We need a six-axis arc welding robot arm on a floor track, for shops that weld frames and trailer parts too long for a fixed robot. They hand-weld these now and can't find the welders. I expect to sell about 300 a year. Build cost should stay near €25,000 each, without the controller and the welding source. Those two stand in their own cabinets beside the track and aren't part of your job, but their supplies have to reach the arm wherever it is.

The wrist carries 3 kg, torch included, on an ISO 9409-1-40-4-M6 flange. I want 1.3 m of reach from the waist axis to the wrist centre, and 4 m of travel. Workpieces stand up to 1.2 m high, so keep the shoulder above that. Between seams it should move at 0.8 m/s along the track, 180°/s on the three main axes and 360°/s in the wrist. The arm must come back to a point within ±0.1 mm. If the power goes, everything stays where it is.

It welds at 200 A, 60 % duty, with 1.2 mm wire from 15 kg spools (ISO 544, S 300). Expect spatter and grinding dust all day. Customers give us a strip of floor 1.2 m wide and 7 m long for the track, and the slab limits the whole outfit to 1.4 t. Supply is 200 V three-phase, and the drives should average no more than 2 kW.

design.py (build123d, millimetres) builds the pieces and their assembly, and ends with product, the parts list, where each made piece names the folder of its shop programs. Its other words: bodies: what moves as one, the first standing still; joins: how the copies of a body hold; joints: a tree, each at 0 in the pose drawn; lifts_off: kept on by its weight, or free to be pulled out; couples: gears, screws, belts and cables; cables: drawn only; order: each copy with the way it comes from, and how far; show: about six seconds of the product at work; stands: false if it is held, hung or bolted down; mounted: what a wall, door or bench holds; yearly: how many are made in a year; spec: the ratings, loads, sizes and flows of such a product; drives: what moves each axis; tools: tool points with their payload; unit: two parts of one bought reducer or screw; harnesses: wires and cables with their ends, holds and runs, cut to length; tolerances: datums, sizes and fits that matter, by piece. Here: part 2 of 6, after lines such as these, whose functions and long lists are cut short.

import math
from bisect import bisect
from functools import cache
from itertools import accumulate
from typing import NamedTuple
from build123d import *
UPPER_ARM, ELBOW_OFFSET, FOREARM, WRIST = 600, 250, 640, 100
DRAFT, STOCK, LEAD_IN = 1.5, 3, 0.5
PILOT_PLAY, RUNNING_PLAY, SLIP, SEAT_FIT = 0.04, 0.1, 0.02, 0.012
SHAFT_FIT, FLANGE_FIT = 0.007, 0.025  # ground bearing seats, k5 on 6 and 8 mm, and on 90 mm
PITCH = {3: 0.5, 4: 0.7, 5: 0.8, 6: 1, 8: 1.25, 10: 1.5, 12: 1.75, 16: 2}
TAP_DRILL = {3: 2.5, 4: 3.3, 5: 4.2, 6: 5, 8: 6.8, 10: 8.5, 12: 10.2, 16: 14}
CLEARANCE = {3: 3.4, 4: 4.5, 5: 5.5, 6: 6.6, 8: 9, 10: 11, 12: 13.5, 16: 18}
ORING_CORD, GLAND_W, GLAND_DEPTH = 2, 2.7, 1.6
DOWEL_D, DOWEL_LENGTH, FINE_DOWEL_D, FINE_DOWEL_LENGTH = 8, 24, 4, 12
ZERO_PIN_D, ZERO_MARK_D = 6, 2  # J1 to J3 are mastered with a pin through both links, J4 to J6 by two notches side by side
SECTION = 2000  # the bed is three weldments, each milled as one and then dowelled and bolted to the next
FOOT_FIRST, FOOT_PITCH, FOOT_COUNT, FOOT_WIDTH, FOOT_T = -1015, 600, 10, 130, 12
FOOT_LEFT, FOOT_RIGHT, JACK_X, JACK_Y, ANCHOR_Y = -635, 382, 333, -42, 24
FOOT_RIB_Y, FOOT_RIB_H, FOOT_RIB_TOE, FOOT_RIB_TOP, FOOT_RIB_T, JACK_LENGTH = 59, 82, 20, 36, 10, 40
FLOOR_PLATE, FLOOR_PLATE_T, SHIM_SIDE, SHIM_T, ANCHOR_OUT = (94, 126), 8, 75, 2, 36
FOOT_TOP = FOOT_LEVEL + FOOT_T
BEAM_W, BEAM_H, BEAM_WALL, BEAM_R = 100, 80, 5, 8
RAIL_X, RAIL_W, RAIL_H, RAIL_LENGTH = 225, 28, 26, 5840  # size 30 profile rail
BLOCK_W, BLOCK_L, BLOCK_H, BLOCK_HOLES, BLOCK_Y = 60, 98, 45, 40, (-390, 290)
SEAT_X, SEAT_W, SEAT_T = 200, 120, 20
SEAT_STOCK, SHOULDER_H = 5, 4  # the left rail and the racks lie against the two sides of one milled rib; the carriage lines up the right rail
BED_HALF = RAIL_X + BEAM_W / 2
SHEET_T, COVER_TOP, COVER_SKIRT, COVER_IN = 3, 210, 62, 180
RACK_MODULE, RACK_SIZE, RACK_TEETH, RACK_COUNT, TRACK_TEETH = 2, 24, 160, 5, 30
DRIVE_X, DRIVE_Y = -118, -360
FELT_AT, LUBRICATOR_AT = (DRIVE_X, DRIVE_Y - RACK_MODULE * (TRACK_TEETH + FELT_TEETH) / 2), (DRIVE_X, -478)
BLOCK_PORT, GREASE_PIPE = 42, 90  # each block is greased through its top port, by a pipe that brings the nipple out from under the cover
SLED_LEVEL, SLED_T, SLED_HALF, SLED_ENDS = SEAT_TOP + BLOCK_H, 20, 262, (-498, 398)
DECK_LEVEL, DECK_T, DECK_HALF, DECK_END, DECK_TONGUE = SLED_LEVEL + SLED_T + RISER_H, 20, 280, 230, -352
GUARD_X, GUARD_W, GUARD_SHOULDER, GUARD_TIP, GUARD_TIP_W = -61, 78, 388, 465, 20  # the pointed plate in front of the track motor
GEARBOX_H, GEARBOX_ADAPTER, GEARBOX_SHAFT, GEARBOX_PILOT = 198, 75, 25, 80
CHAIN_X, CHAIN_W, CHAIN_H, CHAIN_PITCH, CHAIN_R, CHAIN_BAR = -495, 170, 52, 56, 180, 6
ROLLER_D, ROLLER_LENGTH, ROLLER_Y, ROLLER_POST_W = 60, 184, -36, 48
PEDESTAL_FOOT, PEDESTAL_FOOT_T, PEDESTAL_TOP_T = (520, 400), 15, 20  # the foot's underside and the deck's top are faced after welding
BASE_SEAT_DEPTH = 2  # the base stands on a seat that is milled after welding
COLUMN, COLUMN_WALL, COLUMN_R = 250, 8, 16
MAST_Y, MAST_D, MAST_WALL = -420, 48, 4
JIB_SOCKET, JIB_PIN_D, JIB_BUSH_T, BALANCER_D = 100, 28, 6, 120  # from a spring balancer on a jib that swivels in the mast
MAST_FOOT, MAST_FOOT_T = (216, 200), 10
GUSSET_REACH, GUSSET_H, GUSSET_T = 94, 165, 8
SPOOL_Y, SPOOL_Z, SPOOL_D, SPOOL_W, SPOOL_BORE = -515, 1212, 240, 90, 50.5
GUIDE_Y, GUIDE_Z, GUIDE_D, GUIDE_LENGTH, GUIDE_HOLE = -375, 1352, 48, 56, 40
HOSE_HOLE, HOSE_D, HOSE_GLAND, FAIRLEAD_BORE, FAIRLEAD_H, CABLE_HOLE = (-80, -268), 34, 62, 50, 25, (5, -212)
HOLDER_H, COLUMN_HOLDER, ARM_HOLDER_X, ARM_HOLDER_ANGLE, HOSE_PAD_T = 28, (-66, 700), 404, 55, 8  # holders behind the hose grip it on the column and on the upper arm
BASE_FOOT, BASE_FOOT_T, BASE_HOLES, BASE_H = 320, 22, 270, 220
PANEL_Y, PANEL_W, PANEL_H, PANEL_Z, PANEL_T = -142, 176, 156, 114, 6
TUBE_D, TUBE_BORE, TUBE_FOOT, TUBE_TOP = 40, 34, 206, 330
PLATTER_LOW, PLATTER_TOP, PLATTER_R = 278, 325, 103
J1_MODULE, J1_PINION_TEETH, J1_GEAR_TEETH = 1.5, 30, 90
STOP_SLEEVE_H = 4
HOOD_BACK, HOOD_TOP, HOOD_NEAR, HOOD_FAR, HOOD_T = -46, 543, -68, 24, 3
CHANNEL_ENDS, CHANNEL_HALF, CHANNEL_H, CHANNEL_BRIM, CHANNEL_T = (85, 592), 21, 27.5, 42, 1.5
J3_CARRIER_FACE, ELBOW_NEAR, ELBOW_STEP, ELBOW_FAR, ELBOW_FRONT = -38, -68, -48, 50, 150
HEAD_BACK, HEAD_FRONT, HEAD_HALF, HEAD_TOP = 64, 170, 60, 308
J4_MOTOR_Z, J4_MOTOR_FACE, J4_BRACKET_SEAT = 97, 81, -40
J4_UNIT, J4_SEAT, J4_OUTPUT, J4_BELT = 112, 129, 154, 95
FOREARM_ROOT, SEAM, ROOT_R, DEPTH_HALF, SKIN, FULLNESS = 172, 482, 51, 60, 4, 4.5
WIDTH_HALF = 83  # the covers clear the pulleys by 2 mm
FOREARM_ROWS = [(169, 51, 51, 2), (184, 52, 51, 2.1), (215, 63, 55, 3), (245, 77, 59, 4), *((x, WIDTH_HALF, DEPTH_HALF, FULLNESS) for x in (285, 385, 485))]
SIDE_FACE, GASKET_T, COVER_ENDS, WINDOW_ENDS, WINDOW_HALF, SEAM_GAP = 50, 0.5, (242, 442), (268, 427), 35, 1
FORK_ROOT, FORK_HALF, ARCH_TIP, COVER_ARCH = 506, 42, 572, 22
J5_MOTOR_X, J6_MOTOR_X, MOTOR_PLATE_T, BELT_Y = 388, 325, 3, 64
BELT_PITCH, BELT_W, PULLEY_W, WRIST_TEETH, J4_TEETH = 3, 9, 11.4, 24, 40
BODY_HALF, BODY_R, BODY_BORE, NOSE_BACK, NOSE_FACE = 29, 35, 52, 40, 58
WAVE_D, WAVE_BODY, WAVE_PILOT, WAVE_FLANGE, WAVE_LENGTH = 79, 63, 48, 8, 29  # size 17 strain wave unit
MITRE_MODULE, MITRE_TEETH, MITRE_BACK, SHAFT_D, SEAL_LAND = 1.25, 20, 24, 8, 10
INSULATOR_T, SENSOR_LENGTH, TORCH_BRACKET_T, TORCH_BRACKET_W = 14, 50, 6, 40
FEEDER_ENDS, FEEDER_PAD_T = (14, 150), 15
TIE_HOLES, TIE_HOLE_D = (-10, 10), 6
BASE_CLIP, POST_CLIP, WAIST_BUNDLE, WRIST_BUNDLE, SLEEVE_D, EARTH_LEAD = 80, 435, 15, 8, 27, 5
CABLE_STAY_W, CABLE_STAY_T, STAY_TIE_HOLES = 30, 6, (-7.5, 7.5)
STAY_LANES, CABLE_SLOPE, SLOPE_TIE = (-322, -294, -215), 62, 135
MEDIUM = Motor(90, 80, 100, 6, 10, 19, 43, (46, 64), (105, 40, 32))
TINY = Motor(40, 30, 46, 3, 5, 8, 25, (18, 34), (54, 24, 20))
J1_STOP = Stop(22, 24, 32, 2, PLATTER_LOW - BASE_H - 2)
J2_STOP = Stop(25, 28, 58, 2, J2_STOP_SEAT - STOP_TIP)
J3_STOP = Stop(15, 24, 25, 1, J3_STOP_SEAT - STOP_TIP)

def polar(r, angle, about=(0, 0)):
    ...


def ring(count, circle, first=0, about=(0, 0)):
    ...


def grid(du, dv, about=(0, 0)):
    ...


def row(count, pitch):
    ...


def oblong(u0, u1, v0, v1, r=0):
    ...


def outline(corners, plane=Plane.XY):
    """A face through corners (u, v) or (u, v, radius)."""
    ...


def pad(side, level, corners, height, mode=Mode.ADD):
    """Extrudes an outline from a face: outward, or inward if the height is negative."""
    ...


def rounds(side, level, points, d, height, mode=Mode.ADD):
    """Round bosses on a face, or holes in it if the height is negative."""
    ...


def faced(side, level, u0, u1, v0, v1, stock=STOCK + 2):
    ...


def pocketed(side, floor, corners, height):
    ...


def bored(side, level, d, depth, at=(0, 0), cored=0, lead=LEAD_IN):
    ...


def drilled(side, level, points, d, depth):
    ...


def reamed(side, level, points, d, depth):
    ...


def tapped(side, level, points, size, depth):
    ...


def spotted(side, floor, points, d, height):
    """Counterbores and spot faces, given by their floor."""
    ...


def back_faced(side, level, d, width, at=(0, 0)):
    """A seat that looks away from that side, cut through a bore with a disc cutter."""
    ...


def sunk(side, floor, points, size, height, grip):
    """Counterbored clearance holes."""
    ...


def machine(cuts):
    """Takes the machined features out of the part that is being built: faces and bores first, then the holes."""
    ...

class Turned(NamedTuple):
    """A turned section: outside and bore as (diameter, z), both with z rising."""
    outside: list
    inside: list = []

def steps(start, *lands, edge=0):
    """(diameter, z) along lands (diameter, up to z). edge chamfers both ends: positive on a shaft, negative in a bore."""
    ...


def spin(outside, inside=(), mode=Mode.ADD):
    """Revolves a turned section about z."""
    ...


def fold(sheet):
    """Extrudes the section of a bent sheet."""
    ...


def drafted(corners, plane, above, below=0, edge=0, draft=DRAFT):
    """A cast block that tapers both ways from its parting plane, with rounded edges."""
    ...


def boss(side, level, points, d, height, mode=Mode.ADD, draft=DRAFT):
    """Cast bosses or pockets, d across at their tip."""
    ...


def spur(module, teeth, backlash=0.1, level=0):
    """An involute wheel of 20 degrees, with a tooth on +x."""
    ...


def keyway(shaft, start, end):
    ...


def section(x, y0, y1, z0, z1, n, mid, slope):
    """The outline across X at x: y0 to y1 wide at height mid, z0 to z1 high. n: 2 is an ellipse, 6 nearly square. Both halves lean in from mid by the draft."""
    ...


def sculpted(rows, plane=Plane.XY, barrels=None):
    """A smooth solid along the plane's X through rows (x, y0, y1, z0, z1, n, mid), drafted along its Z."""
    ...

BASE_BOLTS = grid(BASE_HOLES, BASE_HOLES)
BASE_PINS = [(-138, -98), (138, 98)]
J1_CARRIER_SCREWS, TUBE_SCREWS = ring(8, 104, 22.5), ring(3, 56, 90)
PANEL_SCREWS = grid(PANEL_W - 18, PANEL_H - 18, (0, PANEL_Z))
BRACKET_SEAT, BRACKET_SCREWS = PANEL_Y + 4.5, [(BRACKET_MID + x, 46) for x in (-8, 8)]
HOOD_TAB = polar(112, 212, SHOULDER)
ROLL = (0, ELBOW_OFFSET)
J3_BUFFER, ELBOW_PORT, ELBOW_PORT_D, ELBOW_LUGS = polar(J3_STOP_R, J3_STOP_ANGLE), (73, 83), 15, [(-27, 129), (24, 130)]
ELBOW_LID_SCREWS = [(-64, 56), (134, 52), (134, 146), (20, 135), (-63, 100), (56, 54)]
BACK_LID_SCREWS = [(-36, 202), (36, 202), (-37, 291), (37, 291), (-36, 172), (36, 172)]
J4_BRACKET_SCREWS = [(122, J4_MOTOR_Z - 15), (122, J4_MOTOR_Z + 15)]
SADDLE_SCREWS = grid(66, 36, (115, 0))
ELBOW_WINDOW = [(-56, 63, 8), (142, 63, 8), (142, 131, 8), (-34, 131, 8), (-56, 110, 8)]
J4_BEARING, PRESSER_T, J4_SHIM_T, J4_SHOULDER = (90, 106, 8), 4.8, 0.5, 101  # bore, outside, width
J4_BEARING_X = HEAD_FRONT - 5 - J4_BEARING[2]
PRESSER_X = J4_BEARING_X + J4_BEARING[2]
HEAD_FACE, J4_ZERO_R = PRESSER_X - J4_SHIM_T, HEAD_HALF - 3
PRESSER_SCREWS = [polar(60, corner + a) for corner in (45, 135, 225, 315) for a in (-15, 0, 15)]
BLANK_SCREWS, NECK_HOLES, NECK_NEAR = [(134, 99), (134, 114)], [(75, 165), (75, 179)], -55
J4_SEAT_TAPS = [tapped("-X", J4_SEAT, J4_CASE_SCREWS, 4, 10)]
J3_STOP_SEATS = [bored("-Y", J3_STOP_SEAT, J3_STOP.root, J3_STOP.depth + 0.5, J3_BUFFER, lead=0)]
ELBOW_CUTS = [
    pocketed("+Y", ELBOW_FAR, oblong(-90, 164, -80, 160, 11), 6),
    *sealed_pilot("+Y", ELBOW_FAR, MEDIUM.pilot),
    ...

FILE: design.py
@cache
def elbow_outside():
    back, root, front = (-77, -13, 10), (ELBOW_FRONT, -13, 6), ELBOW_FRONT
    far_side = [back, root, (front, 158, 10), (62, 158, 10), (42, 142, 14), (-38, 143, 18), (-74, 108, 18)]
    near_side = [back, root, (front, 141, 8), (-38, 143, 18), (-74, 108, 18)]
    cheek = [(-74, 26, 10), (20, -11, 10), (88, -11, 20), (front - 1.5, 72, 24), (front - 1.5, 139, 16), (-37, 141, 24), (-72.5, 107, 24)]
    neck = [(36, 128, 5), (134, 128, 6), (134, 240, 6), (HEAD_BACK - 2.5, 240, 6), (HEAD_BACK - 2.5, 158, 24), (36, 137, 5)]
    head = Face(Plane.XZ * section(0, ELBOW_OFFSET - HEAD_HALF, ELBOW_OFFSET + HEAD_HALF + 1, -HEAD_HALF, HEAD_HALF, 4, 0, math.tan(math.radians(DRAFT))))
    with BuildPart() as part:
        add(drafted(far_side, Plane.XZ, 0, ELBOW_FAR + STOCK, edge=5))
        add(drafted(near_side, Plane.XZ, -ELBOW_STEP, edge=4))
        add(drafted(cheek, Plane.XZ.offset(36), -ELBOW_NEAR - 36, edge=5, draft=7))
        boss("-Y", 0, [(0, 0)], 129.7, 44)
        boss("+Y", 0, [(0, 0)], 129, ELBOW_FAR + STOCK)
        boss("-Y", -30, ELBOW_LUGS, 15, -ELBOW_NEAR - 28.5, draft=4)
        add(drafted(neck, Plane.XZ, -NECK_NEAR, 52, edge=3))
        add(drafted([(120, 130, 6), (147, 130, 6), (HEAD_FACE - 2, 200, 6), (120, 200, 6)], Plane.XZ, 30, 30, edge=3))
        add(drafted([(137, 126, 3.6), (145.5, 126, 3.6), (HEAD_FACE - 6, 208, 3.6), (HEAD_FACE - 14.5, 208, 3.6)], Plane.XZ, 40, edge=2))
        add(Solid.extrude(head, (200, 0, 0)) & drafted(oblong(HEAD_BACK - STOCK, HEAD_FACE + STOCK, 180, 320), Plane.XZ, 70, 70, draft=1.1))
        add(drafted(oblong(HEAD_BACK + 1, 140, 207, 272, 12), Plane.XZ.offset(50), 14, edge=3, draft=16))
        add(drafted(oblong(85, 121, 141, 207, 8), Plane.XZ.offset(70), 0, 36, edge=4, draft=4), mode=Mode.SUBTRACT)
        add(drafted([(46, 122, 9), (128, 122, 10), (123, 152, 10), (80, 152, 10)], Plane.XZ.offset(70), 0, 19, draft=20), mode=Mode.SUBTRACT)
        add(drafted([(0, 106, 4), (46, 62, 4), (56, 74, 8), (28, 101, 30)], Plane.XZ.offset(69), 0, 3.5, draft=30), mode=Mode.SUBTRACT)
        boss("+Y", ELBOW_NEAR - 1, [(0, 0)], 134, 25, Mode.SUBTRACT)
        boss("-Y", ELBOW_FAR + STOCK, [(0, 0)], 70, ELBOW_FAR + STOCK, Mode.SUBTRACT)
    return part.part


@cache
def elbow_room():
    with BuildPart() as part:
        add(drafted(ELBOW_WINDOW, Plane.XZ, 32, ELBOW_FAR + 30, draft=1.1))
        pad("-Y", 0, [(-50, 80, 6), (34, 80, 6), (60, 65, 6), (108, 65, 6), (108, 115, 6), (-36, 117, 6), (-50, 104, 6)], 60)
        pad("-Y", 36, oblong(70, 141, -6, 80, 8), 66)
        pad("-Y", 0, oblong(78, 141, 64, 130, 3), 42)
        pad("-Y", 0, oblong(112, 140, -5, 76, 8), 40)
        pad("+Z", 120, oblong(71, 110, -27, 44, 6), 115)
        rounds("+X", HEAD_BACK - 30, [ROLL], 66, HEAD_FACE - HEAD_BACK + 60)
        rounds("+X", HEAD_BACK - 30, [ROLL], 84, J4_SEAT - HEAD_BACK + 26)
        rounds("-Y", J4_BRACKET_SEAT + 2, J4_BRACKET_SCREWS, 20, 30, Mode.SUBTRACT)
    return part.part


def make_elbow_housing():
    with BuildPart() as part:
        add(elbow_outside())
        add(elbow_room(), mode=Mode.SUBTRACT)
        machine(ELBOW_CUTS + J4_SEAT_TAPS + J3_STOP_SEATS)
    return part.part


# ================================================================ forearm and its covers
ROOT_SCREWS, SEAM_SCREWS, SEAM_PINS = ring(8, 79, 22.5), grid(52, 90), [(0, -45), (0, 45)]
ROOT_SEAT = FOREARM_ROOT + 12  # the root's screws go in from inside, on a back-faced seat; a long driver reaches them through the end wall
COVER_SCREWS = [(x, z) for x in range(284, 435, 50) for z in (-49.5, 49.5)] + [(258, -26), (258, 26), (434, 0)]
COVER_SEAT = SIDE_FACE + 8
CLIP_POST_AT, CLIP_POST_D = (435, 22), 10  # ahead of both motors, so that J4 twists the wrist's leads over 360 mm
PLATE_HOLES = (56, 80)
PLATE_SCREWS = {"-Y": grid(*PLATE_HOLES, (J5_MOTOR_X, 0)), "+Y": grid(*PLATE_HOLES, (J6_MOTOR_X, 0))}


def cover_outline(inset=0):
    """The forearm's cover is arched toward the elbow."""
    back, front = COVER_ENDS[0] + 1.1 * inset, COVER_ENDS[1] - inset
    return [(back - 8, 0, 100 - inset), (back + COVER_ARCH, -72, 11), (front, -72, 11), (front, 72, 11), (back + COVER_ARCH, 72, 11)]


FOREARM_CUTS = [
    faced("+X", SEAM, -84, 84, -63, 63, 8),
    bored("+X", SEAM, 68, 19, cored=62),
    tapped("+X", SEAM, SEAM_SCREWS, 6, 14),
    reamed("+X", SEAM, SEAM_PINS[:1], 6, 9),
    drilled("+X", SEAM, SEAM_PINS[1:], 6.1, 9),
    drilled("+X", SEAM, ROOT_SCREWS, 8, 20),
    faced("-X", FOREARM_ROOT, -55, 55, -55, 55),
    bored("-X", FOREARM_ROOT, 70, 16, cored=62),
    back_faced("-X", ROOT_SEAT, 88, 4),
    drilled("-X", FOREARM_ROOT, ROOT_SCREWS, CLEARANCE[4], ROOT_SEAT - FOREARM_ROOT),
    spotted("-X", FOREARM_ROOT + 4, [(ROOT_R - 0.5, 0)], ZERO_MARK_D, 4),
]
for side, way in (("-Y", -1), ("+Y", 1)):
    FOREARM_CUTS += [pocketed(side, way * SIDE_FACE, cover_outline(), WIDTH_HALF - SIDE_FACE + 1), tapped(side, way * SIDE_FACE, COVER_SCREWS + PLATE_SCREWS[side], 4, 11)]
FOREARM_CUTS += [reamed("-Y", -SIDE_FACE, [CLIP_POST_AT], CLIP_POST_D, 11), drilled("+Y", SIDE_FACE, [CLIP_POST_AT], CLIP_POST_D, 10)]


@cache
def forearm_skin(wall=0):
    return sculpted([(x, wall - w, w - wall, wall - h, h - wall, n, 0) for x, w, h, n in FOREARM_ROWS])


@cache
def forearm_outside():
    back, front, floor = COVER_ENDS[0] + COVER_ARCH, COVER_ENDS[1] - STOCK, SIDE_FACE + STOCK
    with BuildPart() as part:
        add(forearm_skin())
        add(drafted(oblong(FOREARM_ROOT - STOCK + 0.2, SEAM + STOCK - 0.2, -100, 100), Plane.XY, 70, 70, draft=1.1), mode=Mode.INTERSECT)
        for low, high in ((floor, 100), (-100, -floor)):
            for way in (1, -1):
                loft([outline(oblong(back, front, low, high)), outline(oblong(back - 1.5, front + 1.5, low - 1.5, high + 1.5), Plane.XY.offset(way * 64))], mode=Mode.SUBTRACT)
    return part.part


@cache
def forearm_room():
    land = SIDE_FACE - 9
    plan = [(186, 90), (COVER_ENDS[0] - 6, 90), (COVER_ENDS[0] - 6, land), (SEAM - 18, land)]
    with BuildPart() as part:
        add(forearm_skin(SKIN + 1))
        pad("+Z", -70, plan + [(x, -y) for x, y in reversed(plan)], 140, Mode.INTERSECT)
        for side, way in (("-Y", -1), ("+Y", 1)):
            pad(side, way * (land - 6), oblong(270, 444, 45.5, 70), 8, Mode.SUBTRACT)
            pad(side, way * (land - 6), oblong(270, 444, -70, -45.5), 8, Mode.SUBTRACT)
            pad("+X", COVER_ENDS[1] - 24, [(way * y, z, 3) for y, z in ((58, -18), (77, -18), (78, 0), (77, 18), (58, 18), (57, 0))], 90)
        back, front = WINDOW_ENDS
        pad("+Y", -100, [(back + 1, -WINDOW_HALF, 8), (front - 1, -WINDOW_HALF, 8), (front, 0), (front - 1, WINDOW_HALF, 8), (back + 1, WINDOW_HALF, 8), (back, 0)], 200)
        rounds("+X", FOREARM_ROOT - 30, [(0, 0)], 64, SEAM - FOREARM_ROOT + 60)
    return part.part


def make_forearm():
    with BuildPart() as part:
        add(forearm_outside())
        add(forearm_room(), mode=Mode.SUBTRACT)
        machine(FOREARM_CUTS)
    return part.part


# The seams at the covers' ends are closed with a bead of silicone that is not drawn
COVER_FACE = SIDE_FACE + GASKET_T
COVER_RIM = COVER_FACE - 2
FOREARM_COVER_CUTS = [faced("-Y", COVER_FACE, COVER_ENDS[0] - 8, COVER_ENDS[1] + 8, -66, 66), *sunk("+Y", COVER_SEAT, COVER_SCREWS[:8], 4, 22, 9),
                      *sunk("+Y", COVER_SEAT + 14, COVER_SCREWS[8:], 4, 12, 23)]


@cache
def forearm_cover_room():
    with BuildPart() as part:
        add(forearm_skin(SKIN))
        add(drafted(oblong(266, 460, -46, 46, 8), Plane.XZ.offset(-COVER_RIM), 20, 40), mode=Mode.INTERSECT)
        boss("-Y", WIDTH_HALF, COVER_SCREWS[-1:], 10, WIDTH_HALF - COVER_RIM, Mode.SUBTRACT)
        boss("-Y", WIDTH_HALF, COVER_SCREWS[:8], 11, WIDTH_HALF - COVER_SEAT + 3, Mode.SUBTRACT)
    return part.part


@cache
def forearm_cover_outside():
    with BuildPart() as part:
        add(forearm_skin())
        add(drafted(cover_outline(SEAM_GAP), Plane.XZ.offset(-COVER_RIM), 0, 40, draft=1.1), mode=Mode.INTERSECT)
    return part.part


def make_forearm_cover():
    with BuildPart() as part:
        add(forearm_cover_outside())
        add(forearm_cover_room(), mode=Mode.SUBTRACT)
        machine(FOREARM_COVER_CUTS)
    return part.part


# ================================================================ wrist housing and its covers
BEND = (FOREARM, 0)
WAVE_SCREWS, WAVE_OUTPUT_SCREWS = ring(6, 71, 30), ring(6, 27, 30)
J5_CASE_SCREWS, RETAINER_SCREWS = ring(6, 71, 30, BEND), ring(4, 73, 45, BEND)
ARCH_SCREWS = [(650, -49), (650, 49), (591, -22), (587, 0), (591, 22)]
ARCH_PLUG = (634, -34)  # an inspection hole into the dry belt room


def arch(inset=0):
    """The outline of the wrist's cover."""
    return [(ARCH_TIP - 13 + inset * 1.3, 0, 42 - inset), (618 + inset * 1.3, -72, 11), (716, -72, 11), (716, 72, 11), (618 + inset * 1.3, 72, 11)]


J5_SEATS = [bored("-Y", -SIDE_FACE, WAVE_BODY, 9, BEND), bored("+Y", SIDE_FACE, 65, 9, BEND)]
WRIST_HOUSING_CUTS = [
    faced("-X", SEAM, -84, 84, -63, 63, 8),
    reamed("-X", SEAM, SEAM_PINS, 6, 9),
    drilled("-X", SEAM, SEAM_SCREWS, CLEARANCE[6], 25),
    spotted("+X", FORK_ROOT - 5, SEAM_SCREWS, 18, 6),
    pocketed("-Y", -SIDE_FACE, arch(), WIDTH_HALF - SIDE_FACE + 1),
    tapped("-Y", -SIDE_FACE, J5_CASE_SCREWS + ARCH_SCREWS, 4, 10),
    pocketed("+Y", SIDE_FACE, arch(), WIDTH_HALF - SIDE_FACE + 1),
    drilled("+Y", SIDE_FACE, [(FOREARM + DEPTH_HALF - 1.5, 0)], ZERO_MARK_D, SIDE_FACE - FORK_HALF),
    tapped("+Y", SIDE_FACE, ARCH_SCREWS, 4, 10),
    tapped("+Y", SIDE_FACE, RETAINER_SCREWS, 3, 10),
]


@cache
def wrist_skin(wall=0):
    """The forearm's section runs on to the bend axis and swings round it; both sides slope off toward the tip."""
    w, h = WIDTH_HALF - wall, DEPTH_HALF - wall
    across = section(FOREARM, -w, w, -h, h, FULLNESS, 0, math.tan(math.radians(DRAFT)))
    upper = max(across.edges(), key=lambda e: (e @ 0.5).Z)
    with BuildPart() as part:
        extrude(Face(across), FOREARM - SEAM + STOCK + 6 * wall, dir=(-1, 0, 0))
        revolve(Face(Wire([upper, Edge.make_line((FOREARM, -w, 0), (FOREARM, w, 0))])), Axis((FOREARM, 0, 0), (0, 1, 0)), 180)
        for way in (1, -1):
            pad("+Z", -70, [(FOREARM + 4, way * (w + 1)), (FOREARM + 70, way * (w - 17)), (FOREARM + 70, way * (w + 1))], 140, Mode.SUBTRACT)
    return part.part


@cache
def wrist_housing_outside():
    with BuildPart() as part:
        add(wrist_skin())
        add(drafted(oblong(SEAM - STOCK + 0.2, 740, -100, 100), Plane.XY, 70, 70, draft=1.1), mode=Mode.INTERSECT)
        for way in (1, -1):
            loft([outline(oblong(FORK_ROOT, 740, -FORK_HALF, FORK_HALF, 6)),
                  outline(oblong(FORK_ROOT - 1.3, 741.3, -FORK_HALF - 1.3, FORK_HALF + 1.3, 7.3), Plane.XY.offset(way * 64))], mode=Mode.SUBTRACT)
    return part.part


@cache
def wrist_housing_room():
    """The belt's tunnel in the left cheek, and the opening under its cover."""
    with BuildPart() as part:
        add(wrist_skin(SKIN))
        pad("+Y", SIDE_FACE + 2, oblong(440, 620, -46, 46), 40, Mode.INTERSECT)
        pad("+Y", SIDE_FACE + 2, arch(2), 40)
    return part.part


def make_wrist_housing():
    with BuildPart() as part:
        add(wrist_housing_outside())
        add([wrist_housing_room(), wrist_housing_room().mirror(Plane.XZ)], mode=Mode.SUBTRACT)
        machine(WRIST_HOUSING_CUTS + J5_SEATS)
    return part.part


WRIST_COVER_CUTS = [faced("-Y", COVER_FACE, ARCH_TIP - 8, 708, -66, 66), *sunk("+Y", COVER_SEAT - 2, ARCH_SCREWS[:2], 4, 22, 7),
                    *sunk("+Y", COVER_SEAT + 16, ARCH_SCREWS[2:], 4, 10, 25), spotted("+Y", WIDTH_HALF - 5, [ARCH_PLUG], 16, 5),
                    tapped("+Y", WIDTH_HALF - 5, [ARCH_PLUG], 8, 11)]


@cache
def wrist_cover_room():
    with BuildPart() as part:
        add(wrist_skin(SKIN))
        add(drafted([(560, -44, 6), (692, -44, 40), (692, 44, 40), (560, 44, 6)], Plane.XZ.offset(-COVER_RIM), 20, 40), mode=Mode.INTERSECT)
        boss("-Y", WIDTH_HALF, ARCH_SCREWS[2:], 10, WIDTH_HALF - COVER_RIM, Mode.SUBTRACT)
        boss("-Y", WIDTH_HALF, [ARCH_PLUG], 18, 12, Mode.SUBTRACT)
    return part.part


@cache
def wrist_cover_outside():
    with BuildPart() as part:
        add(wrist_skin())
        add(drafted(arch(SEAM_GAP), Plane.XZ.offset(-COVER_RIM), 0, 40, draft=1.1), mode=Mode.INTERSECT)
    return part.part


def make_wrist_cover():
    with BuildPart() as part:
        add(wrist_cover_outside())
        add(wrist_cover_room(), mode=Mode.SUBTRACT)
        machine(WRIST_COVER_CUTS)
    return part.part


# ================================================================ wrist body (x along the twist axis from the wrist's centre)
TRUNNION_SCREWS, BEARING_LIP, NOSE_FLOOR = ring(6, 58), 27, NOSE_FACE - 3.5
MITRE_PORT, MITRE_PORT_SEAT = [(6, 6)], BODY_R - 2  # the mitre gears run in a sealed room full of semi-fluid grease: in above, out below
# The room's floor is closed, and its screws lie on bonded seals. An O-ring in a blind recess shuts the bore of each flexspline, here and in the tool flange
BORE_SEAL_D, BONDED_SEAL_T, NOSE_RING, NOSE_CORD = 19, 1, 44, 1.5
J6_SEAT = bored("+X", NOSE_FLOOR, 16, NOSE_FLOOR - BEARING_LIP)
WRIST_BODY_CUTS = [
    pocketed("+Y", BODY_HALF, oblong(-48, NOSE_BACK - 3, -48, 48, 11), 5),
    bored("+Y", BODY_HALF, BODY_BORE, 2 * BODY_HALF - 7),
    tapped("+Y", BODY_HALF, TRUNNION_SCREWS, 3, 8),
    pocketed("-Y", -BODY_HALF - 1.5, oblong(-48, NOSE_BACK - 3, -48, 48, 11), 5),
    bored("-Y", -BODY_HALF - 1.5, 38, 1.5),
    bored("-Y", -BODY_HALF, BORE_SEAL_D, GLAND_DEPTH, lead=0),
    drilled("-Y", -BODY_HALF, WAVE_OUTPUT_SCREWS, CLEARANCE[4], 8),
    faced("+X", NOSE_FACE, -42, 42, -42, 42, 8),
    bored("+X", NOSE_FACE, WAVE_PILOT, NOSE_FACE - NOSE_FLOOR),
    drilled("+X", BEARING_LIP, [(0, 0)], 13, 3),
    tapped("+X", NOSE_FACE, WAVE_SCREWS, 4, 10),
    spotted("+X", NOSE_FACE - 4, [(WAVE_D / 2, 0)], ZERO_MARK_D, 4),
    spotted("+Z", MITRE_PORT_SEAT, MITRE_PORT, 14, 3),
    tapped("+Z", MITRE_PORT_SEAT, MITRE_PORT, 6, 11),
    spotted("-Z", -MITRE_PORT_SEAT, MITRE_PORT, 14, 3),
    tapped("-Z", -MITRE_PORT_SEAT, MITRE_PORT, 8, 12),
]


@cache
def wrist_body_outside():
    side = [(-BODY_R, -BODY_R, BODY_R - 1), (NOSE_BACK - 4, -BODY_R, 20), (NOSE_BACK + 6, -18, 6), (NOSE_BACK + 6, 18, 6), (NOSE_BACK - 4, BODY_R, 20), (-BODY_R, BODY_R, BODY_R - 1)]
    with BuildPart() as part:
        rounds("+X", NOSE_BACK - 2, [(0, 0)], WAVE_D + 1, NOSE_FACE - NOSE_BACK + 8)
        add(drafted(oblong(NOSE_BACK, NOSE_FACE + STOCK, -50, 50), Plane.XZ, 45, 45), mode=Mode.INTERSECT)
        add(drafted(side, Plane.XZ, BODY_HALF + 4, BODY_HALF + STOCK))
        boss("-Y", BODY_HALF + STOCK, [(0, 0)], BODY_BORE - 10, BODY_HALF, Mode.SUBTRACT, draft=2)
    return part.part


def make_wrist_body():
    with BuildPart() as part:
        add(wrist_body_outside())
        machine([*WRIST_BODY_CUTS, J6_SEAT])
    return part.part


# ================================================================ turned pieces (z along their axis)
def turned(piece, cuts=()):
    with BuildPart() as part:
        spin(*piece)
        machine(cuts)
    return part.part


def flat(start, end):
    """The flat on a wrist shaft that a D-shaped bore takes hold of."""
    return pocketed("+X", SHAFT_D / 2 - 0.5, oblong(-9, 9, start, end, 3.5), 1)


def sealed_shaft(start, shoulder, end):
    """A mitre gear's shaft. The lip seal's land, from start to shoulder, is hardened and plunge-ground, and has a lead-in of 20 degrees (DIN 3760)."""
    seat = SHAFT_D - SLIP
    return Turned([(seat - 0.8, 11), *steps(11.4, (seat, BEARING_LIP), (SHAFT_D + SHAFT_FIT, start), (SEAL_LAND, shoulder - 1.5)), (SEAL_LAND - 1.1, shoulder),
                   *steps(shoulder, (seat, end - 0.4)), (seat - 0.8, end)])


def stop_pin(stop):
    """z = 0 is the mouth of its seat."""
    tip = stop.shank - 4
    return Turned([(stop.root - 2, -stop.depth), *steps(1 - stop.depth, (stop.root + 0.03, 0), (stop.root + 3, stop.collar)), (stop.shank + 3, stop.collar),
                   *steps(stop.collar + 2, (stop.shank, stop.height - STOP_SLEEVE_H), (tip, stop.height - LEAD_IN)), (tip - 2 * LEAD_IN, stop.height)])


CABLE_TUBE = Turned(steps(TUBE_FOOT, (70 - RUNNING_PLAY, TUBE_FOOT + 4), (TUBE_D, TUBE_TOP), edge=0.8), steps(TUBE_FOOT, (TUBE_BORE, TUBE_TOP), edge=-1))
CABLE_TUBE_CUTS = [drilled("-Z", TUBE_FOOT, TUBE_SCREWS, CLEARANCE[4], 4)]
# A smooth bell mouth, in which the sleeved harness takes up under a third of the section and turns freely.
TUBE_CAP = Turned(steps(-14, (TUBE_BORE + 0.09, 0), (TUBE_D, 5), edge=LEAD_IN), [(31.5, -14), (30, -11), (30, 1), (30.6, 2.5), (32.4, 4.2), (35, 5)])
STOP_POST, SHOULDER_STOP, ELBOW_STOP = stop_pin(J1_STOP), stop_pin(J2_STOP), stop_pin(J3_STOP)
J4_PIN_ANGLE = 22.5
J4_OUTPUT_SCREWS, J4_PIN = ring(8, 52), [polar(26, J4_PIN_ANGLE)]
J4_FLANGE = Turned(steps(J4_OUTPUT - 3, (J4_BEARING[0] - 0.3, J4_BEARING_X - 1), (J4_BEARING[0] + FLANGE_FIT, PRESSER_X), (95, FOREARM_ROOT), (70 - PILOT_PLAY, FOREARM_ROOT + 5), edge=0.8),
                   steps(J4_OUTPUT - 3, (64, J4_OUTPUT), (20, J4_OUTPUT + 8), (62, FOREARM_ROOT + 5), edge=-LEAD_IN))
J4_FLANGE_TAPS = [tapped("+Z", FOREARM_ROOT, ROOT_SCREWS, 4, 8)]
J4_FLANGE_CUTS = [drilled("-Z", J4_OUTPUT, J4_OUTPUT_SCREWS, CLEARANCE[4], 8), reamed("-Z", J4_OUTPUT, J4_PIN, FINE_DOWEL_D, 9)]
J4_SLEEVE = Turned([(19, J4_BELT - 1), *steps(J4_BELT, (19.6, J4_OUTPUT - 1.8)), *steps(J4_OUTPUT - 0.6, (20.6, J4_OUTPUT - 0.2), (20.08, J4_OUTPUT + 8), (26, J4_OUTPUT + 11))],
                   steps(J4_BELT - 1, (16.5, J4_OUTPUT + 11), edge=-0.6))
CLIP_POST_END = -WRIST_BUNDLE / 2 - 2
CLIP_POST = Turned(steps(-SIDE_FACE, (CLIP_POST_D + 0.04, 10 - SIDE_FACE), (CLIP_POST_D - 0.2, CLIP_POST_END), edge=LEAD_IN))
CLIP_POST_CUTS = [tapped("+Z", CLIP_POST_END, [(0, 0)], 4, 8)]
J5_CAP = Turned(steps(-4.6, (62, -3), (WAVE_D, 0), edge=0.3), steps(-4.6, (13, -2.5), (WAVE_PILOT, 0), edge=-LEAD_IN))
J5_CAP_CUTS = [drilled("-Z", -3, WAVE_SCREWS, CLEARANCE[4], 3)]
# Each wave generator is clamped against its shaft's collar by an end screw: on J5 through a spacer and the small bearing's inner ring, on J6 through a washer.
GENERATOR, J5_TAIL_BEARING, SHORT = (4, 14.5), (20, 25), 0.3
J5_SHAFT_END, J6_SHAFT_END = J5_TAIL_BEARING[1] - SHORT, NOSE_FACE + GENERATOR[1] - SHORT
J5_SHAFT = Turned(steps(SIDE_FACE + WAVE_FLANGE - BELT_Y - PULLEY_W, (SHAFT_D - SLIP, -3), (SHAFT_D + SHAFT_FIT, 2.6), (10, GENERATOR[0]), (SHAFT_D - SLIP, GENERATOR[1] - SHORT),
                        (6 + SHAFT_FIT, J5_SHAFT_END), edge=0.4))
J5_SHAFT_CUTS, J5_SHAFT_TAP = [flat(-22, -5.5), flat(4.2, 18)], [tapped("+Z", J5_SHAFT_END, [(0, 0)], 3, 8.5)]
J5_SPACER = Turned(steps(GENERATOR[1], (11, J5_TAIL_BEARING[0] - 1), (8, J5_TAIL_BEARING[0])), steps(GENERATOR[1], (6.1, J5_TAIL_BEARING[0])))
J6_SHAFT = sealed_shaft(NOSE_FLOOR, NOSE_FACE + GENERATOR[0], J6_SHAFT_END)
J6_SHAFT_CUTS, J6_SHAFT_TAP = [flat(7, MITRE_BACK + 0.5), flat(NOSE_FACE + 4.2, NOSE_FACE + 19)], [tapped("+Z", J6_SHAFT_END, [(0, 0)], 4, 8)]
CROSS_LAND = NOSE_FACE - 2.5
CROSS_SHAFT = sealed_shaft(CROSS_LAND, BELT_Y, BELT_Y + PULLEY_W)
CROSS_SHAFT_CUTS = [flat(7, MITRE_BACK + 0.5), flat(BELT_Y + 0.5, BELT_Y + 16)]
SPACER = Turned(steps(BEARING_LIP + 5, (15.9, NOSE_FLOOR - 5), edge=0.3), steps(BEARING_LIP + 5, (13, NOSE_FLOOR - 5)))
TRUNNION_RING, TRUNNION_BEARING, CROSS_SEAL = BODY_HALF - 2.8, SIDE_FACE - 7.4, NOSE_FACE - 1.5
TRUNNION = Turned(steps(BODY_HALF - 5.5, (BODY_BORE - PILOT_PLAY, TRUNNION_RING - GLAND_W / 2), (BODY_BORE - 2 * GLAND_DEPTH, TRUNNION_RING + GLAND_W / 2), (BODY_BORE - PILOT_PLAY, BODY_HALF),
                        (64, BODY_HALF + 6), (52, TRUNNION_BEARING), (50 + SEAT_FIT, SIDE_FACE), (26, CROSS_SEAL + 4.5), edge=LEAD_IN),
                  steps(BODY_HALF - 5.5, (21, BEARING_LIP - 1), (16, BEARING_LIP + 5), (13, NOSE_FACE - 7.5), (16, CROSS_SEAL + 4.5), edge=-0.3))
TRUNNION_CUTS = [drilled("-Z", BODY_HALF, TRUNNION_SCREWS, CLEARANCE[3], 6)]
J6_OUTPUT = NOSE_FACE + WAVE_LENGTH
TOOL_SCREWS, TOOL_PIN, SENSOR_SCREWS = ring(4, 40, 45), [(20, 0)], ring(4, 52, 15)
SENSOR_PINS, STEM_PINS = ring(2, 40, 90), ring(2, 26)
# ISO 9409-1-40-4-M6
TOOL_FLANGE = Turned(steps(J6_OUTPUT - 1.5, (50, WRIST), edge=LEAD_IN), steps(J6_OUTPUT - 1.5, (38, J6_OUTPUT), (BORE_SEAL_D, J6_OUTPUT + GLAND_DEPTH), (0, WRIST - 5), (25, WRIST), edge=-0.4))

TOOL_FLANGE_CUTS = [*sunk("+Z", J6_OUTPUT + 4, WAVE_OUTPUT_SCREWS, 4, 9, 4), tapped("+Z", WRIST, TOOL_SCREWS, 6, 8), reamed("+Z", WRIST, TOOL_PIN, 6, 7),
                    spotted("+Z", WRIST - 10, [(0, 25)], ZERO_MARK_D, 10)]
INSULATOR = Turned(steps(WRIST - 4, (25 - RUNNING_PLAY, WRIST), (62, WRIST + INSULATOR_T), edge=LEAD_IN))
INSULATOR_CUTS = [spotted("+Z", WRIST + 4, TOOL_SCREWS, 13, INSULATOR_T - 4), drilled("+Z", WRIST + 4, TOOL_SCREWS, CLEARANCE[6], 4),
                  drilled("+Z", WRIST + INSULATOR_T, TOOL_PIN, 6.1, INSULATOR_T), tapped("+Z", WRIST + INSULATOR_T, SENSOR_SCREWS, 4, 9.5),
                  reamed("+Z", WRIST + INSULATOR_T, SENSOR_PINS, FINE_DOWEL_D, FINE_DOWEL_LENGTH / 2 + 0.5)]
JIB_PIN = Turned(steps(-JIB_SOCKET, (JIB_PIN_D - 0.2, JIB_BUSH_T), (44, JIB_BUSH_T + 14), edge=1))
JIB_BUSH = Turned(steps(-JIB_SOCKET, (MAST_D - 2 * MAST_WALL + 0.08, 0), (MAST_D, JIB_BUSH_T), edge=1), steps(-JIB_SOCKET, (JIB_PIN_D, JIB_BUSH_T), edge=-1))
GUIDE_X = MAST_D / 2 + GUSSET_T
WIRE_GUIDE = Turned(steps(0, (GUIDE_D, GUIDE_LENGTH), edge=2))
WIRE_GUIDE_CUTS = [tapped("-Z", 0, [(0, -12), (0, 12)], 6, 15), drilled("+X", GUIDE_D / 2, [(0, GUIDE_HOLE)], 10, GUIDE_D)]


def make_cable_tube():
    return turned(CABLE_TUBE, CABLE_TUBE_CUTS)


def make_tube_cap():
    return turned(TUBE_CAP)


def make_stop_post():
    return turned(STOP_POST)


def make_shoulder_stop():
    return turned(SHOULDER_STOP)


def make_elbow_stop():
    return turned(ELBOW_STOP)


def make_j4_flange():
    return turned(J4_FLANGE, J4_FLANGE_CUTS + J4_FLANGE_TAPS)


def make_j4_sleeve():
    return turned(J4_SLEEVE)


def make_clip_post():
    return turned(CLIP_POST, CLIP_POST_CUTS)


def make_j5_bearing_cap():
    return turned(J5_CAP, J5_CAP_CUTS)


def make_j5_shaft():
    return turned(J5_SHAFT, J5_SHAFT_CUTS + J5_SHAFT_TAP)


def make_j5_spacer():
    return turned(J5_SPACER)


def make_j6_shaft():
    return turned(J6_SHAFT, J6_SHAFT_CUTS + J6_SHAFT_TAP)


def make_cross_shaft():
    return turned(CROSS_SHAFT, CROSS_SHAFT_CUTS)


def make_bearing_spacer():
    return turned(SPACER)


def make_trunnion():
    return turned(TRUNNION, TRUNNION_CUTS)


def make_tool_flange():
    return turned(TOOL_FLANGE, TOOL_FLANGE_CUTS)


def make_torch_insulator():
    return turned(INSULATOR, INSULATOR_CUTS)


def make_jib_pin():
    return turned(JIB_PIN)


def make_jib_bush():
    return turned(JIB_BUSH)


def make_wire_guide():
    return turned(WIRE_GUIDE, WIRE_GUIDE_CUTS)


class Pinion(NamedTuple):
    """z runs along the driving shaft from its flange. The keyed hub goes on up to the shaft's shoulder and stands proud of its end, so the end washer clamps it."""
    module: float
    teeth: int
    shaft: int
    hub: int
    start: int
    face: tuple
    backlash: float
    bore: float


END_WASHER_T, PROUD, GEARBOX_REACH = 6, 0.5, 63
J1_PINION = Pinion(J1_MODULE, J1_PINION_TEETH, MEDIUM.shaft, 34, 3, (27, MEDIUM.reach + PROUD), 0.1, MEDIUM.shaft + SLIP)  # it slides on, since the motor's bearings and encoder bear no press
TRACK_PINION = Pinion(RACK_MODULE, TRACK_TEETH, GEARBOX_SHAFT, 44, 22, (40, GEARBOX_REACH + PROUD), 0.03, GEARBOX_SHAFT)


def pinion(gear):
    with BuildPart() as part:
        extrude(spur(gear.module, gear.teeth, gear.backlash, gear.face[0]), gear.face[1] - gear.face[0], dir=(0, 0, 1))
        rounds("+Z", gear.start, [(0, 0)], gear.hub, gear.face[0] - gear.start)
        spin(steps(gear.start, (gear.bore, gear.face[1]), edge=-LEAD_IN), mode=Mode.SUBTRACT)
        keyway(gear.shaft, gear.start, gear.face[1])
    return part.part


def make_j1_pinion():
    return pinion(J1_PINION)


# ================================================================ flat pieces (z = 0 is the underside)
def plate(corners, t, holes=(), windows=(), cuts=()):
    """A cut plate. holes: (diameter, points) and windows are cut with the outline; cuts are machined afterwards."""
    with BuildPart() as part:
        pad("+Z", 0, corners, t)
        for d, points in holes:
            rounds("+Z", t, points, d, -t)
        for window in windows:
            pad("+Z", 0, window, t, Mode.SUBTRACT)
        machine(cuts)
    return part.part


def centred(w, h, r=0, at=(0, 0)):
    return oblong(at[0] - w / 2, at[0] + w / 2, at[1] - h / 2, at[1] + h / 2, r)


def through(t, points, size):
    return tapped("+Z", t, points, size, t + 2 * PITCH[size])


JACKS, ANCHORS = ([(-JACK_X, y), (JACK_X, y)] for y in (JACK_Y, ANCHOR_Y))
BED_EARTH, BED_CLIP = (FOOT_LEFT + 14, 52), (FOOT_LEFT + 24, 8)
CHAIN_MOUNT = (240, 24)
CHAIN_MOUNT_SCREWS = grid(*CHAIN_MOUNT, (CHAIN_X, ROLLER_Y))
BED_FOOT_CUTS = [through(FOOT_T, JACKS, 12), through(FOOT_T, [BED_EARTH, *CHAIN_MOUNT_SCREWS], 6), through(FOOT_T, [BED_CLIP], 4)]
CROSS_T, CROSS_PLATE = 20, centred(2 * RAIL_X - BEAM_W, BEAM_H)
FLOOR_SCREW_X, JOINT_BOLTS, JOINT_PINS = (-100, 100), grid(220, 44), [(-70, 0), (70, 0)]
FLOOR_SCREWS = [(x, y) for x in FLOOR_SCREW_X for y in row(3, (SECTION - CROSS_T) / 2)]
CROSS_PLATE_CUTS = [tapped("+Y", BEAM_H / 2, [(x, CROSS_T / 2) for x in FLOOR_SCREW_X], 6, 11)]
JOINT_PLATE_CUTS = [*CROSS_PLATE_CUTS, drilled("+Z", CROSS_T, JOINT_BOLTS, CLEARANCE[12], CROSS_T), reamed("+Z", CROSS_T, JOINT_PINS, DOWEL_D, CROSS_T + 1)]
TRACK_BUFFERS = [(x, COVER_TOP - 42) for x in (-60, 60)]
END_PLATE_CUTS = [through(FOOT_T, TRACK_BUFFERS, 12)]
STRIKER = oblong(-104, 104, COVER_TOP - 84, COVER_TOP, 6)
BLOCKS = [(x, y) for x in (-RAIL_X, RAIL_X) for y in BLOCK_Y]
BLOCK_SCREWS = [p for at in BLOCKS for p in grid(BLOCK_HOLES, BLOCK_HOLES, at)]
GEARBOX_W, GEARBOX_HOLES, MESH_TRAVEL = 104, (76, 168), 2
GEARBOX_SCREWS = grid(*GEARBOX_HOLES, (DRIVE_X, DRIVE_Y))
JACK_BLOCK_X, JACK_SCREWS = DRIVE_X + GEARBOX_W / 2 + 10, [(-35, 8), (35, 8)]  # two screws push the pinion into mesh
JACK_BLOCK_CUTS = [through(FOOT_T, JACK_SCREWS, 6)]
SLED_PLATE_T, BLOCK_EDGE = SLED_T + SEAT_STOCK, RAIL_X - BLOCK_W / 2
SLED_TOOLING = drilled("+Z", SLED_PLATE_T, grid(80, 520), 8.5, SLED_PLATE_T)  # these holes hold the weldment on the mill
# The left blocks lie against the edge of their milled strip.
SLED_STRIPS = [pocketed("-Z", SEAT_STOCK, oblong(*across, SLED_ENDS[0] - 15, SLED_ENDS[1] + 15, 11), SEAT_STOCK) for across in ((-SLED_HALF - 5, -BLOCK_EDGE), (BLOCK_EDGE - 2, SLED_HALF + 5))]
BLOCK_PORTS = [(x, y + math.copysign(BLOCK_PORT, y)) for x, y in BLOCKS]
GREASE_WAY = [(DRIVE_X, SLED_PLATE_T / 2)]
SLED_CUTS = [drilled("+Z", SLED_PLATE_T, BLOCK_SCREWS, CLEARANCE[8], SLED_T), through(SLED_PLATE_T, GEARBOX_SCREWS, 8),
             drilled("+Z", SLED_PLATE_T, BLOCK_PORTS, TAP_DRILL[6], SLED_T), tapped("+Z", SLED_PLATE_T, BLOCK_PORTS, 6, 10),
             drilled("-Y", SLED_ENDS[0], GREASE_WAY, TAP_DRILL[8], FELT_AT[1] - SLED_ENDS[0]), tapped("-Y", SLED_ENDS[0], GREASE_WAY, 8, 11),
             tapped("+Z", SLED_PLATE_T, [LUBRICATOR_AT], 10, 10.5), tapped("-Z", 0, [FELT_AT], 8, 10)]
PEDESTAL_BOLTS, ARM_SCREWS, MAST_BOLTS = grid(430, 320), [(-240, -330), (-240, -260)], grid(170, 150)
PEDESTAL_PINS, PEDESTAL_EARTH = [(-215, -110), (215, 110)], (105, -215)
PEDESTAL_TOOLING = drilled("+Z", PEDESTAL_TOP_T, [(-200, 60), (200, 60), (-60, MAST_Y + 30), (60, MAST_Y + 30)], 8.5, PEDESTAL_TOP_T)  # for the mill
DECK_CUTS = [through(DECK_T, PEDESTAL_BOLTS, 16), through(DECK_T, ARM_SCREWS, 8), reamed("+Z", DECK_T, PEDESTAL_PINS, DOWEL_D, DECK_T + 1)]
PEDESTAL_FOOT_CUTS = [reamed("+Z", PEDESTAL_FOOT_T, [(x, -y) for x, y in PEDESTAL_PINS], DOWEL_D, PEDESTAL_FOOT_T + 1)]
DECK_TOOLING, SOLE_TOOLING = (drilled("+Z", t + SEAT_STOCK, grid(120, 190), 8.5, t + SEAT_STOCK) for t in (DECK_T, PEDESTAL_FOOT_T))  # for the mill
DECK_FACE = faced("+Z", DECK_T, -DECK_HALF, DECK_HALF, DECK_TONGUE, DECK_END, SEAT_STOCK)
PEDESTAL_SOLE = faced("+Z", PEDESTAL_FOOT_T, -PEDESTAL_FOOT[0] / 2, PEDESTAL_FOOT[0] / 2, -PEDESTAL_FOOT[1] / 2, PEDESTAL_FOOT[1] / 2, SEAT_STOCK)
PEDESTAL_SEAT = pocketed("+Z", PEDESTAL_TOP_T - BASE_SEAT_DEPTH, centred(BASE_FOOT + 12, BASE_FOOT + 12, 24), BASE_SEAT_DEPTH)
PEDESTAL_TOP_CUTS = [through(PEDESTAL_SEAT.level, BASE_BOLTS, 16), through(PEDESTAL_TOP_T, [(x, y + MAST_Y) for x, y in MAST_BOLTS], 10),
                     reamed("+Z", PEDESTAL_SEAT.level, BASE_PINS, DOWEL_D, PEDESTAL_TOP_T), through(PEDESTAL_TOP_T, [PEDESTAL_EARTH], 6)]
CONNECTOR_AT, BATTERY_AT, BOARD_AT, AIR_AT = (0, 152), (-34, 88), (36, 102), (21, 101)
BOARD_SIZE, BOARD_T, STANDOFF = (56, 40), 1.6, 10
BOARD_HOLES = grid(BOARD_SIZE[0] - 9, BOARD_SIZE[1] - 9)
BOARD_POSTS = [(BOARD_AT[0] + x, BOARD_AT[1] + z) for x, z in BOARD_HOLES]
CONNECTOR_HOLES, CONNECTOR_WINDOW, BATTERY_HOLES = (130, 32), (112, 35), (52, 52)  # connector size 24 B
PANEL_CUTS = [through(PANEL_T, grid(*CONNECTOR_HOLES, CONNECTOR_AT) + grid(*BATTERY_HOLES, BATTERY_AT), 4), through(PANEL_T, BOARD_POSTS, 3),
              through(PANEL_T, [AIR_AT], 6)]
LID_T, BACK_LID_T, LID_GROMMET = 2, 3, (96, 90)
ELBOW_LID = [(-71, 48, 5), (147, 45, 5), (147, 153, 5), (66, 153, 5), (46, 139, 5), (-37, 139, 5), (-70, 107, 5)]
BACK_LID = [(-46, 164, 5), (46, 164, 5), (46, 200, 20), (56, 222, 20), (56, 304, 24), (-56, 304, 24), (-56, 222, 20), (-46, 200, 20)]
MOTOR_PLATE_CUTS = [through(MOTOR_PLATE_T, ring(4, TINY.circle, 45), TINY.screw)]
HOSE_PAD_CUTS = [through(HOSE_PAD_T, [(0, 0)], 8)]
STAY_PAD_SCREWS, FEEDER_SCREWS = grid(22, 56, (35, 0)), grid(66, 60, (100, 0))
FEEDER_PAD_CUTS = [spotted("-Z", FEEDER_PAD_T - 4, FEEDER_SCREWS, 13, FEEDER_PAD_T - 4), drilled("-Z", FEEDER_PAD_T - 4, FEEDER_SCREWS, CLEARANCE[6], 4),
                   tapped("-Z", 0, STAY_PAD_SCREWS, 6, FEEDER_PAD_T + 2), spotted("-Z", 7, SADDLE_SCREWS, 12, 7)]


def make_bed_foot():
    half = FOOT_WIDTH / 2
    return plate(oblong(FOOT_LEFT, FOOT_RIGHT, -half, half, 3), FOOT_T, [(18, ANCHORS)], cuts=BED_FOOT_CUTS)


def make_floor_plate():
    return plate(centred(*FLOOR_PLATE, 6), FLOOR_PLATE_T, [(16.5, [(0, ANCHOR_Y)])])


def make_foot_rib():
    """A gusset on the foot's far edge, notched for the skirt of the rail cover."""
    toe, notch, skirt = FOOT_RIGHT - 3, COVER_SKIRT - FOOT_TOP - 2, BED_HALF + 12
    return plate([(BED_HALF, 0), (toe, 0), (toe, FOOT_RIB_TOE), (BED_HALF + FOOT_RIB_TOP, FOOT_RIB_H), (skirt, FOOT_RIB_H), (skirt, notch), (BED_HALF, notch)], FOOT_RIB_T)


def make_cross_plate():
    return plate(CROSS_PLATE, CROSS_T, cuts=CROSS_PLATE_CUTS)


def make_joint_plate():
    return plate(CROSS_PLATE, CROSS_T, cuts=JOINT_PLATE_CUTS)


def make_floor_sheet():
    return plate(centred(2 * SEAT_X - SEAT_W - 2, SECTION - 2), SHEET_T, [(8, FLOOR_SCREWS)])


def make_end_plate():
    return plate(oblong(-BED_HALF - SHEET_T, BED_HALF + SHEET_T, FOOT_TOP - 6, COVER_TOP, 6), FOOT_T, cuts=END_PLATE_CUTS)


def make_carriage_plate(cuts=(SLED_TOOLING, *SLED_STRIPS, *SLED_CUTS)):
    corners = oblong(-SLED_HALF, SLED_HALF, *SLED_ENDS, 15)
    return plate(corners, SLED_PLATE_T, [(GEARBOX_PILOT + 2 + MESH_TRAVEL, [(DRIVE_X, DRIVE_Y)])], [centred(130, 380, 30)], cuts)


def make_striker_plate():
    return plate(STRIKER, FOOT_T)


def make_motor_guard():
    """The near striker plate, with a pointed horn that shields motor and lubricator."""
    top = STRIKER[2][1]
    flank = [(GUARD_W / 2, top), (GUARD_W / 2, GUARD_SHOULDER, 30), (GUARD_TIP_W / 2, GUARD_TIP, 9)]
    horn = [(GUARD_X + x, *rest) for x, *rest in flank] + [(GUARD_X - x, *rest) for x, *rest in reversed(flank)]
    return plate([*STRIKER[:3], *horn, (STRIKER[3][0], top, 3)], FOOT_T)


def make_jack_block():
    return plate(oblong(-50, 50, 0, 18), FOOT_T, cuts=JACK_BLOCK_CUTS)


def make_carriage_deck(cuts=(DECK_TOOLING, DECK_FACE, *DECK_CUTS)):
    corners = [(-DECK_HALF, DECK_TONGUE, 15), (-205, DECK_TONGUE, 15), (-205, -DECK_END, 15), (DECK_HALF, -DECK_END, 15), (DECK_HALF, DECK_END, 15), (-DECK_HALF, DECK_END, 15)]
    return plate(corners, DECK_T + SEAT_STOCK, cuts=cuts)


def make_pedestal_foot(cuts=(SOLE_TOOLING, PEDESTAL_SOLE, *PEDESTAL_FOOT_CUTS)):
    """Its sole looks along +z."""
    return plate(centred(*PEDESTAL_FOOT, 25), PEDESTAL_FOOT_T + SEAT_STOCK, [(18, PEDESTAL_BOLTS), (150, [(0, 0)])], cuts=cuts)


def make_pedestal_top(cuts=(PEDESTAL_TOOLING, PEDESTAL_SEAT, *PEDESTAL_TOP_CUTS)):
    """Apart from the mast's tongue it stays inside the circle that the lowered upper arm sweeps."""
    nose, side = MAST_Y - MAST_FOOT[1] / 2, MAST_FOOT[0] / 2
    half = [(side, nose, 5), (135, -220, 40), (182, -180, 20), (250, -30, 20), (250, 60, 20), (160, 200, 20)]
    corners = half + [(-x, y, r) for x, y, r in reversed(half)]
    return plate(corners, PEDESTAL_TOP_T, [(HOSE_GLAND, [HOSE_HOLE])], [centred(86, 56, 8, CABLE_HOLE)], cuts)


def make_cable_stay():
    ties = [(0, lane + y) for lane in STAY_LANES for y in STAY_TIE_HOLES]
    half, tip = CABLE_STAY_W / 2, STAY_LANES[0] - 22
    return plate([(-half, tip, 8), (half, tip, 8), (half, -COLUMN / 2), (-half, -COLUMN / 2)], CABLE_STAY_T, [(TIE_HOLE_D, ties)])


def make_hose_pad():
    return plate(centred(28, 2 * CHANNEL_HALF - 4, 4), HOSE_PAD_T, cuts=HOSE_PAD_CUTS)


def make_mast_foot():
    return plate(centred(*MAST_FOOT, 5), MAST_FOOT_T, [(CLEARANCE[10], MAST_BOLTS + [(0, 0)])])


def make_mast_gusset():
    return plate([(MAST_D / 2, 0), (GUSSET_REACH, 0), (GUSSET_REACH, 8), (MAST_D / 2 + 8, GUSSET_H), (MAST_D / 2, GUSSET_H)], GUSSET_T)


def make_spool_bracket():
    corners = [(SPOOL_Y - 32, SPOOL_Z - 36, 12), (MAST_Y + 22, SPOOL_Z - 36, 12), (MAST_Y + 22, GUIDE_Z - 50, 12), (GUIDE_Y + 22, GUIDE_Z - 26, 12),
               (GUIDE_Y + 22, GUIDE_Z + 26, 12), (MAST_Y - 22, GUIDE_Z + 26, 12), (MAST_Y - 22, SPOOL_Z + 36, 12), (SPOOL_Y - 32, SPOOL_Z + 36, 12)]
    return plate(corners, GUSSET_T, [(17, [(SPOOL_Y, SPOOL_Z)]), (7, [(GUIDE_Y, GUIDE_Z - 12), (GUIDE_Y, GUIDE_Z + 12)])])


def make_connector_plate():
    windows = [centred(*CONNECTOR_WINDOW, 3, CONNECTOR_AT), centred(42, 42, 3, BATTERY_AT)]
    return plate(centred(PANEL_W, PANEL_H, 6, (0, PANEL_Z)), PANEL_T, [(CLEARANCE[6], PANEL_SCREWS), (8.5, BRACKET_SCREWS)], windows, PANEL_CUTS)


def make_hood_side():
    back, top = HOOD_BACK - HOOD_T, HOOD_TOP + HOOD_T
    corners = [(back, PLATTER_TOP + 8), (-30, PLATTER_TOP + 8), (-30, 382, 10), (63, 382, 5), (63, 399, 5), (20, 399, 3), (20, 480, 10), (62, 520, 3), (62, top),
               (back + 21, top, 5), (back, top - 21, 5)]
    return plate(corners, HOOD_T, [(CLEARANCE[5], [HOOD_TAB])])


def make_panel_gasket():
    return plate(centred(PANEL_W, PANEL_H, 6, (0, PANEL_Z)), GASKET_T, [(CLEARANCE[6], PANEL_SCREWS), (7.2, BRACKET_SCREWS)], [oblong(-68, 68, 56, 176, 4)])


def make_elbow_lid():
    return plate(ELBOW_LID, LID_T, [(CLEARANCE[4], ELBOW_LID_SCREWS), (30, [LID_GROMMET])])


def make_elbow_gasket():
    return plate(ELBOW_LID, GASKET_T, [(CLEARANCE[4], ELBOW_LID_SCREWS)], [ELBOW_WINDOW])


def make_back_lid():
    return plate(BACK_LID, BACK_LID_T, [(CLEARANCE[4], BACK_LID_SCREWS)])


def make_back_gasket():
    return plate(BACK_LID, GASKET_T, [(CLEARANCE[4], BACK_LID_SCREWS), (90, [ROLL])])


def make_motor_plate():
    slots = [centred(9, 4.5, 2.2, at) for at in grid(*PLATE_HOLES)]
    return plate(centred(74, 90, 4), MOTOR_PLATE_T, [(TINY.pilot + 0.2, [(0, 0)])], slots, MOTOR_PLATE_CUTS)


def make_bearing_retainer():
    with BuildPart() as part:
        spin(steps(0, (82, 2)), steps(0, (61, 2)))
        rounds("+Z", 2, ring(4, 73, 45), CLEARANCE[3], -2)
    return part.part


def make_presser_ring(t=PRESSER_T):
    """It follows the head's outline; a notch leaves the zero mark in view."""
    y, z, notch = HEAD_HALF - 0.5, HEAD_TOP - ELBOW_OFFSET - 0.5, J4_ZERO_R - 1.5
    corners = [(-y, -z, 28), (y, -z, 28), (y, -3), (notch, -3, 2), (notch, 3, 2), (y, 3), (y, z, 28), (-y, z, 28)]
    return plate(corners, t, [(J4_SHOULDER, [(0, 0)]), (CLEARANCE[4], PRESSER_SCREWS)])


def make_bearing_disc():
    return turned(Turned(steps(0, (NOSE_RING, 1)), steps(0, (13, 1))))


def make_end_washer():
    with BuildPart() as part:
        spin(steps(0, (32, END_WASHER_T)), steps(0, (6, END_WASHER_T)))
    return part.part


def make_forearm_gasket():
    back, front = COVER_ENDS[0] + 1, COVER_ENDS[1] - 1
    corners = [(back - 8, 0, 99), (back + 14.5, -54), (285, -57), (front, -57), (front, 57), (285, 57), (back + 14.5, 54)]
    return plate(corners, GASKET_T, [(CLEARANCE[4], COVER_SCREWS)], [oblong(266, 429, -45.5, 45.5, 4)])


def make_wrist_gasket():
    with BuildPart() as part:
        pad("+Z", 0, [(560, -57), (697, -57, 56), (697, 57, 56), (560, 57)], GASKET_T)
        pad("+Z", 0, arch(1), GASKET_T, Mode.INTERSECT)
        rounds("+Z", GASKET_T, [BEND], 88, -GASKET_T)
        rounds("+Z", GASKET_T, ARCH_SCREWS, CLEARANCE[4], -GASKET_T)
    return part.part


def make_backup_board():
    return plate(centred(*BOARD_SIZE), BOARD_T, [(3.2, BOARD_HOLES)])


# ================================================================ bent pieces
def folded(sheet, holes=(), slots=(), cuts=()):
    """holes: (side, level, points, diameter) through one thickness; slots: (side, level, corners)."""
    with BuildPart() as part:
        fold(sheet)
        for side, level, points, d in holes:
            rounds(side, level, points, d, -sheet.t)
        for side, level, corners in slots:
            pad(side, level, corners, -sheet.t, Mode.SUBTRACT)
        machine(cuts)
    return part.part


COVER_SCREW_Z, COVER_SCREW_ROW = COVER_SKIRT + 8, row(8, 250)  # low on the skirt, against the prying of a step on the cover
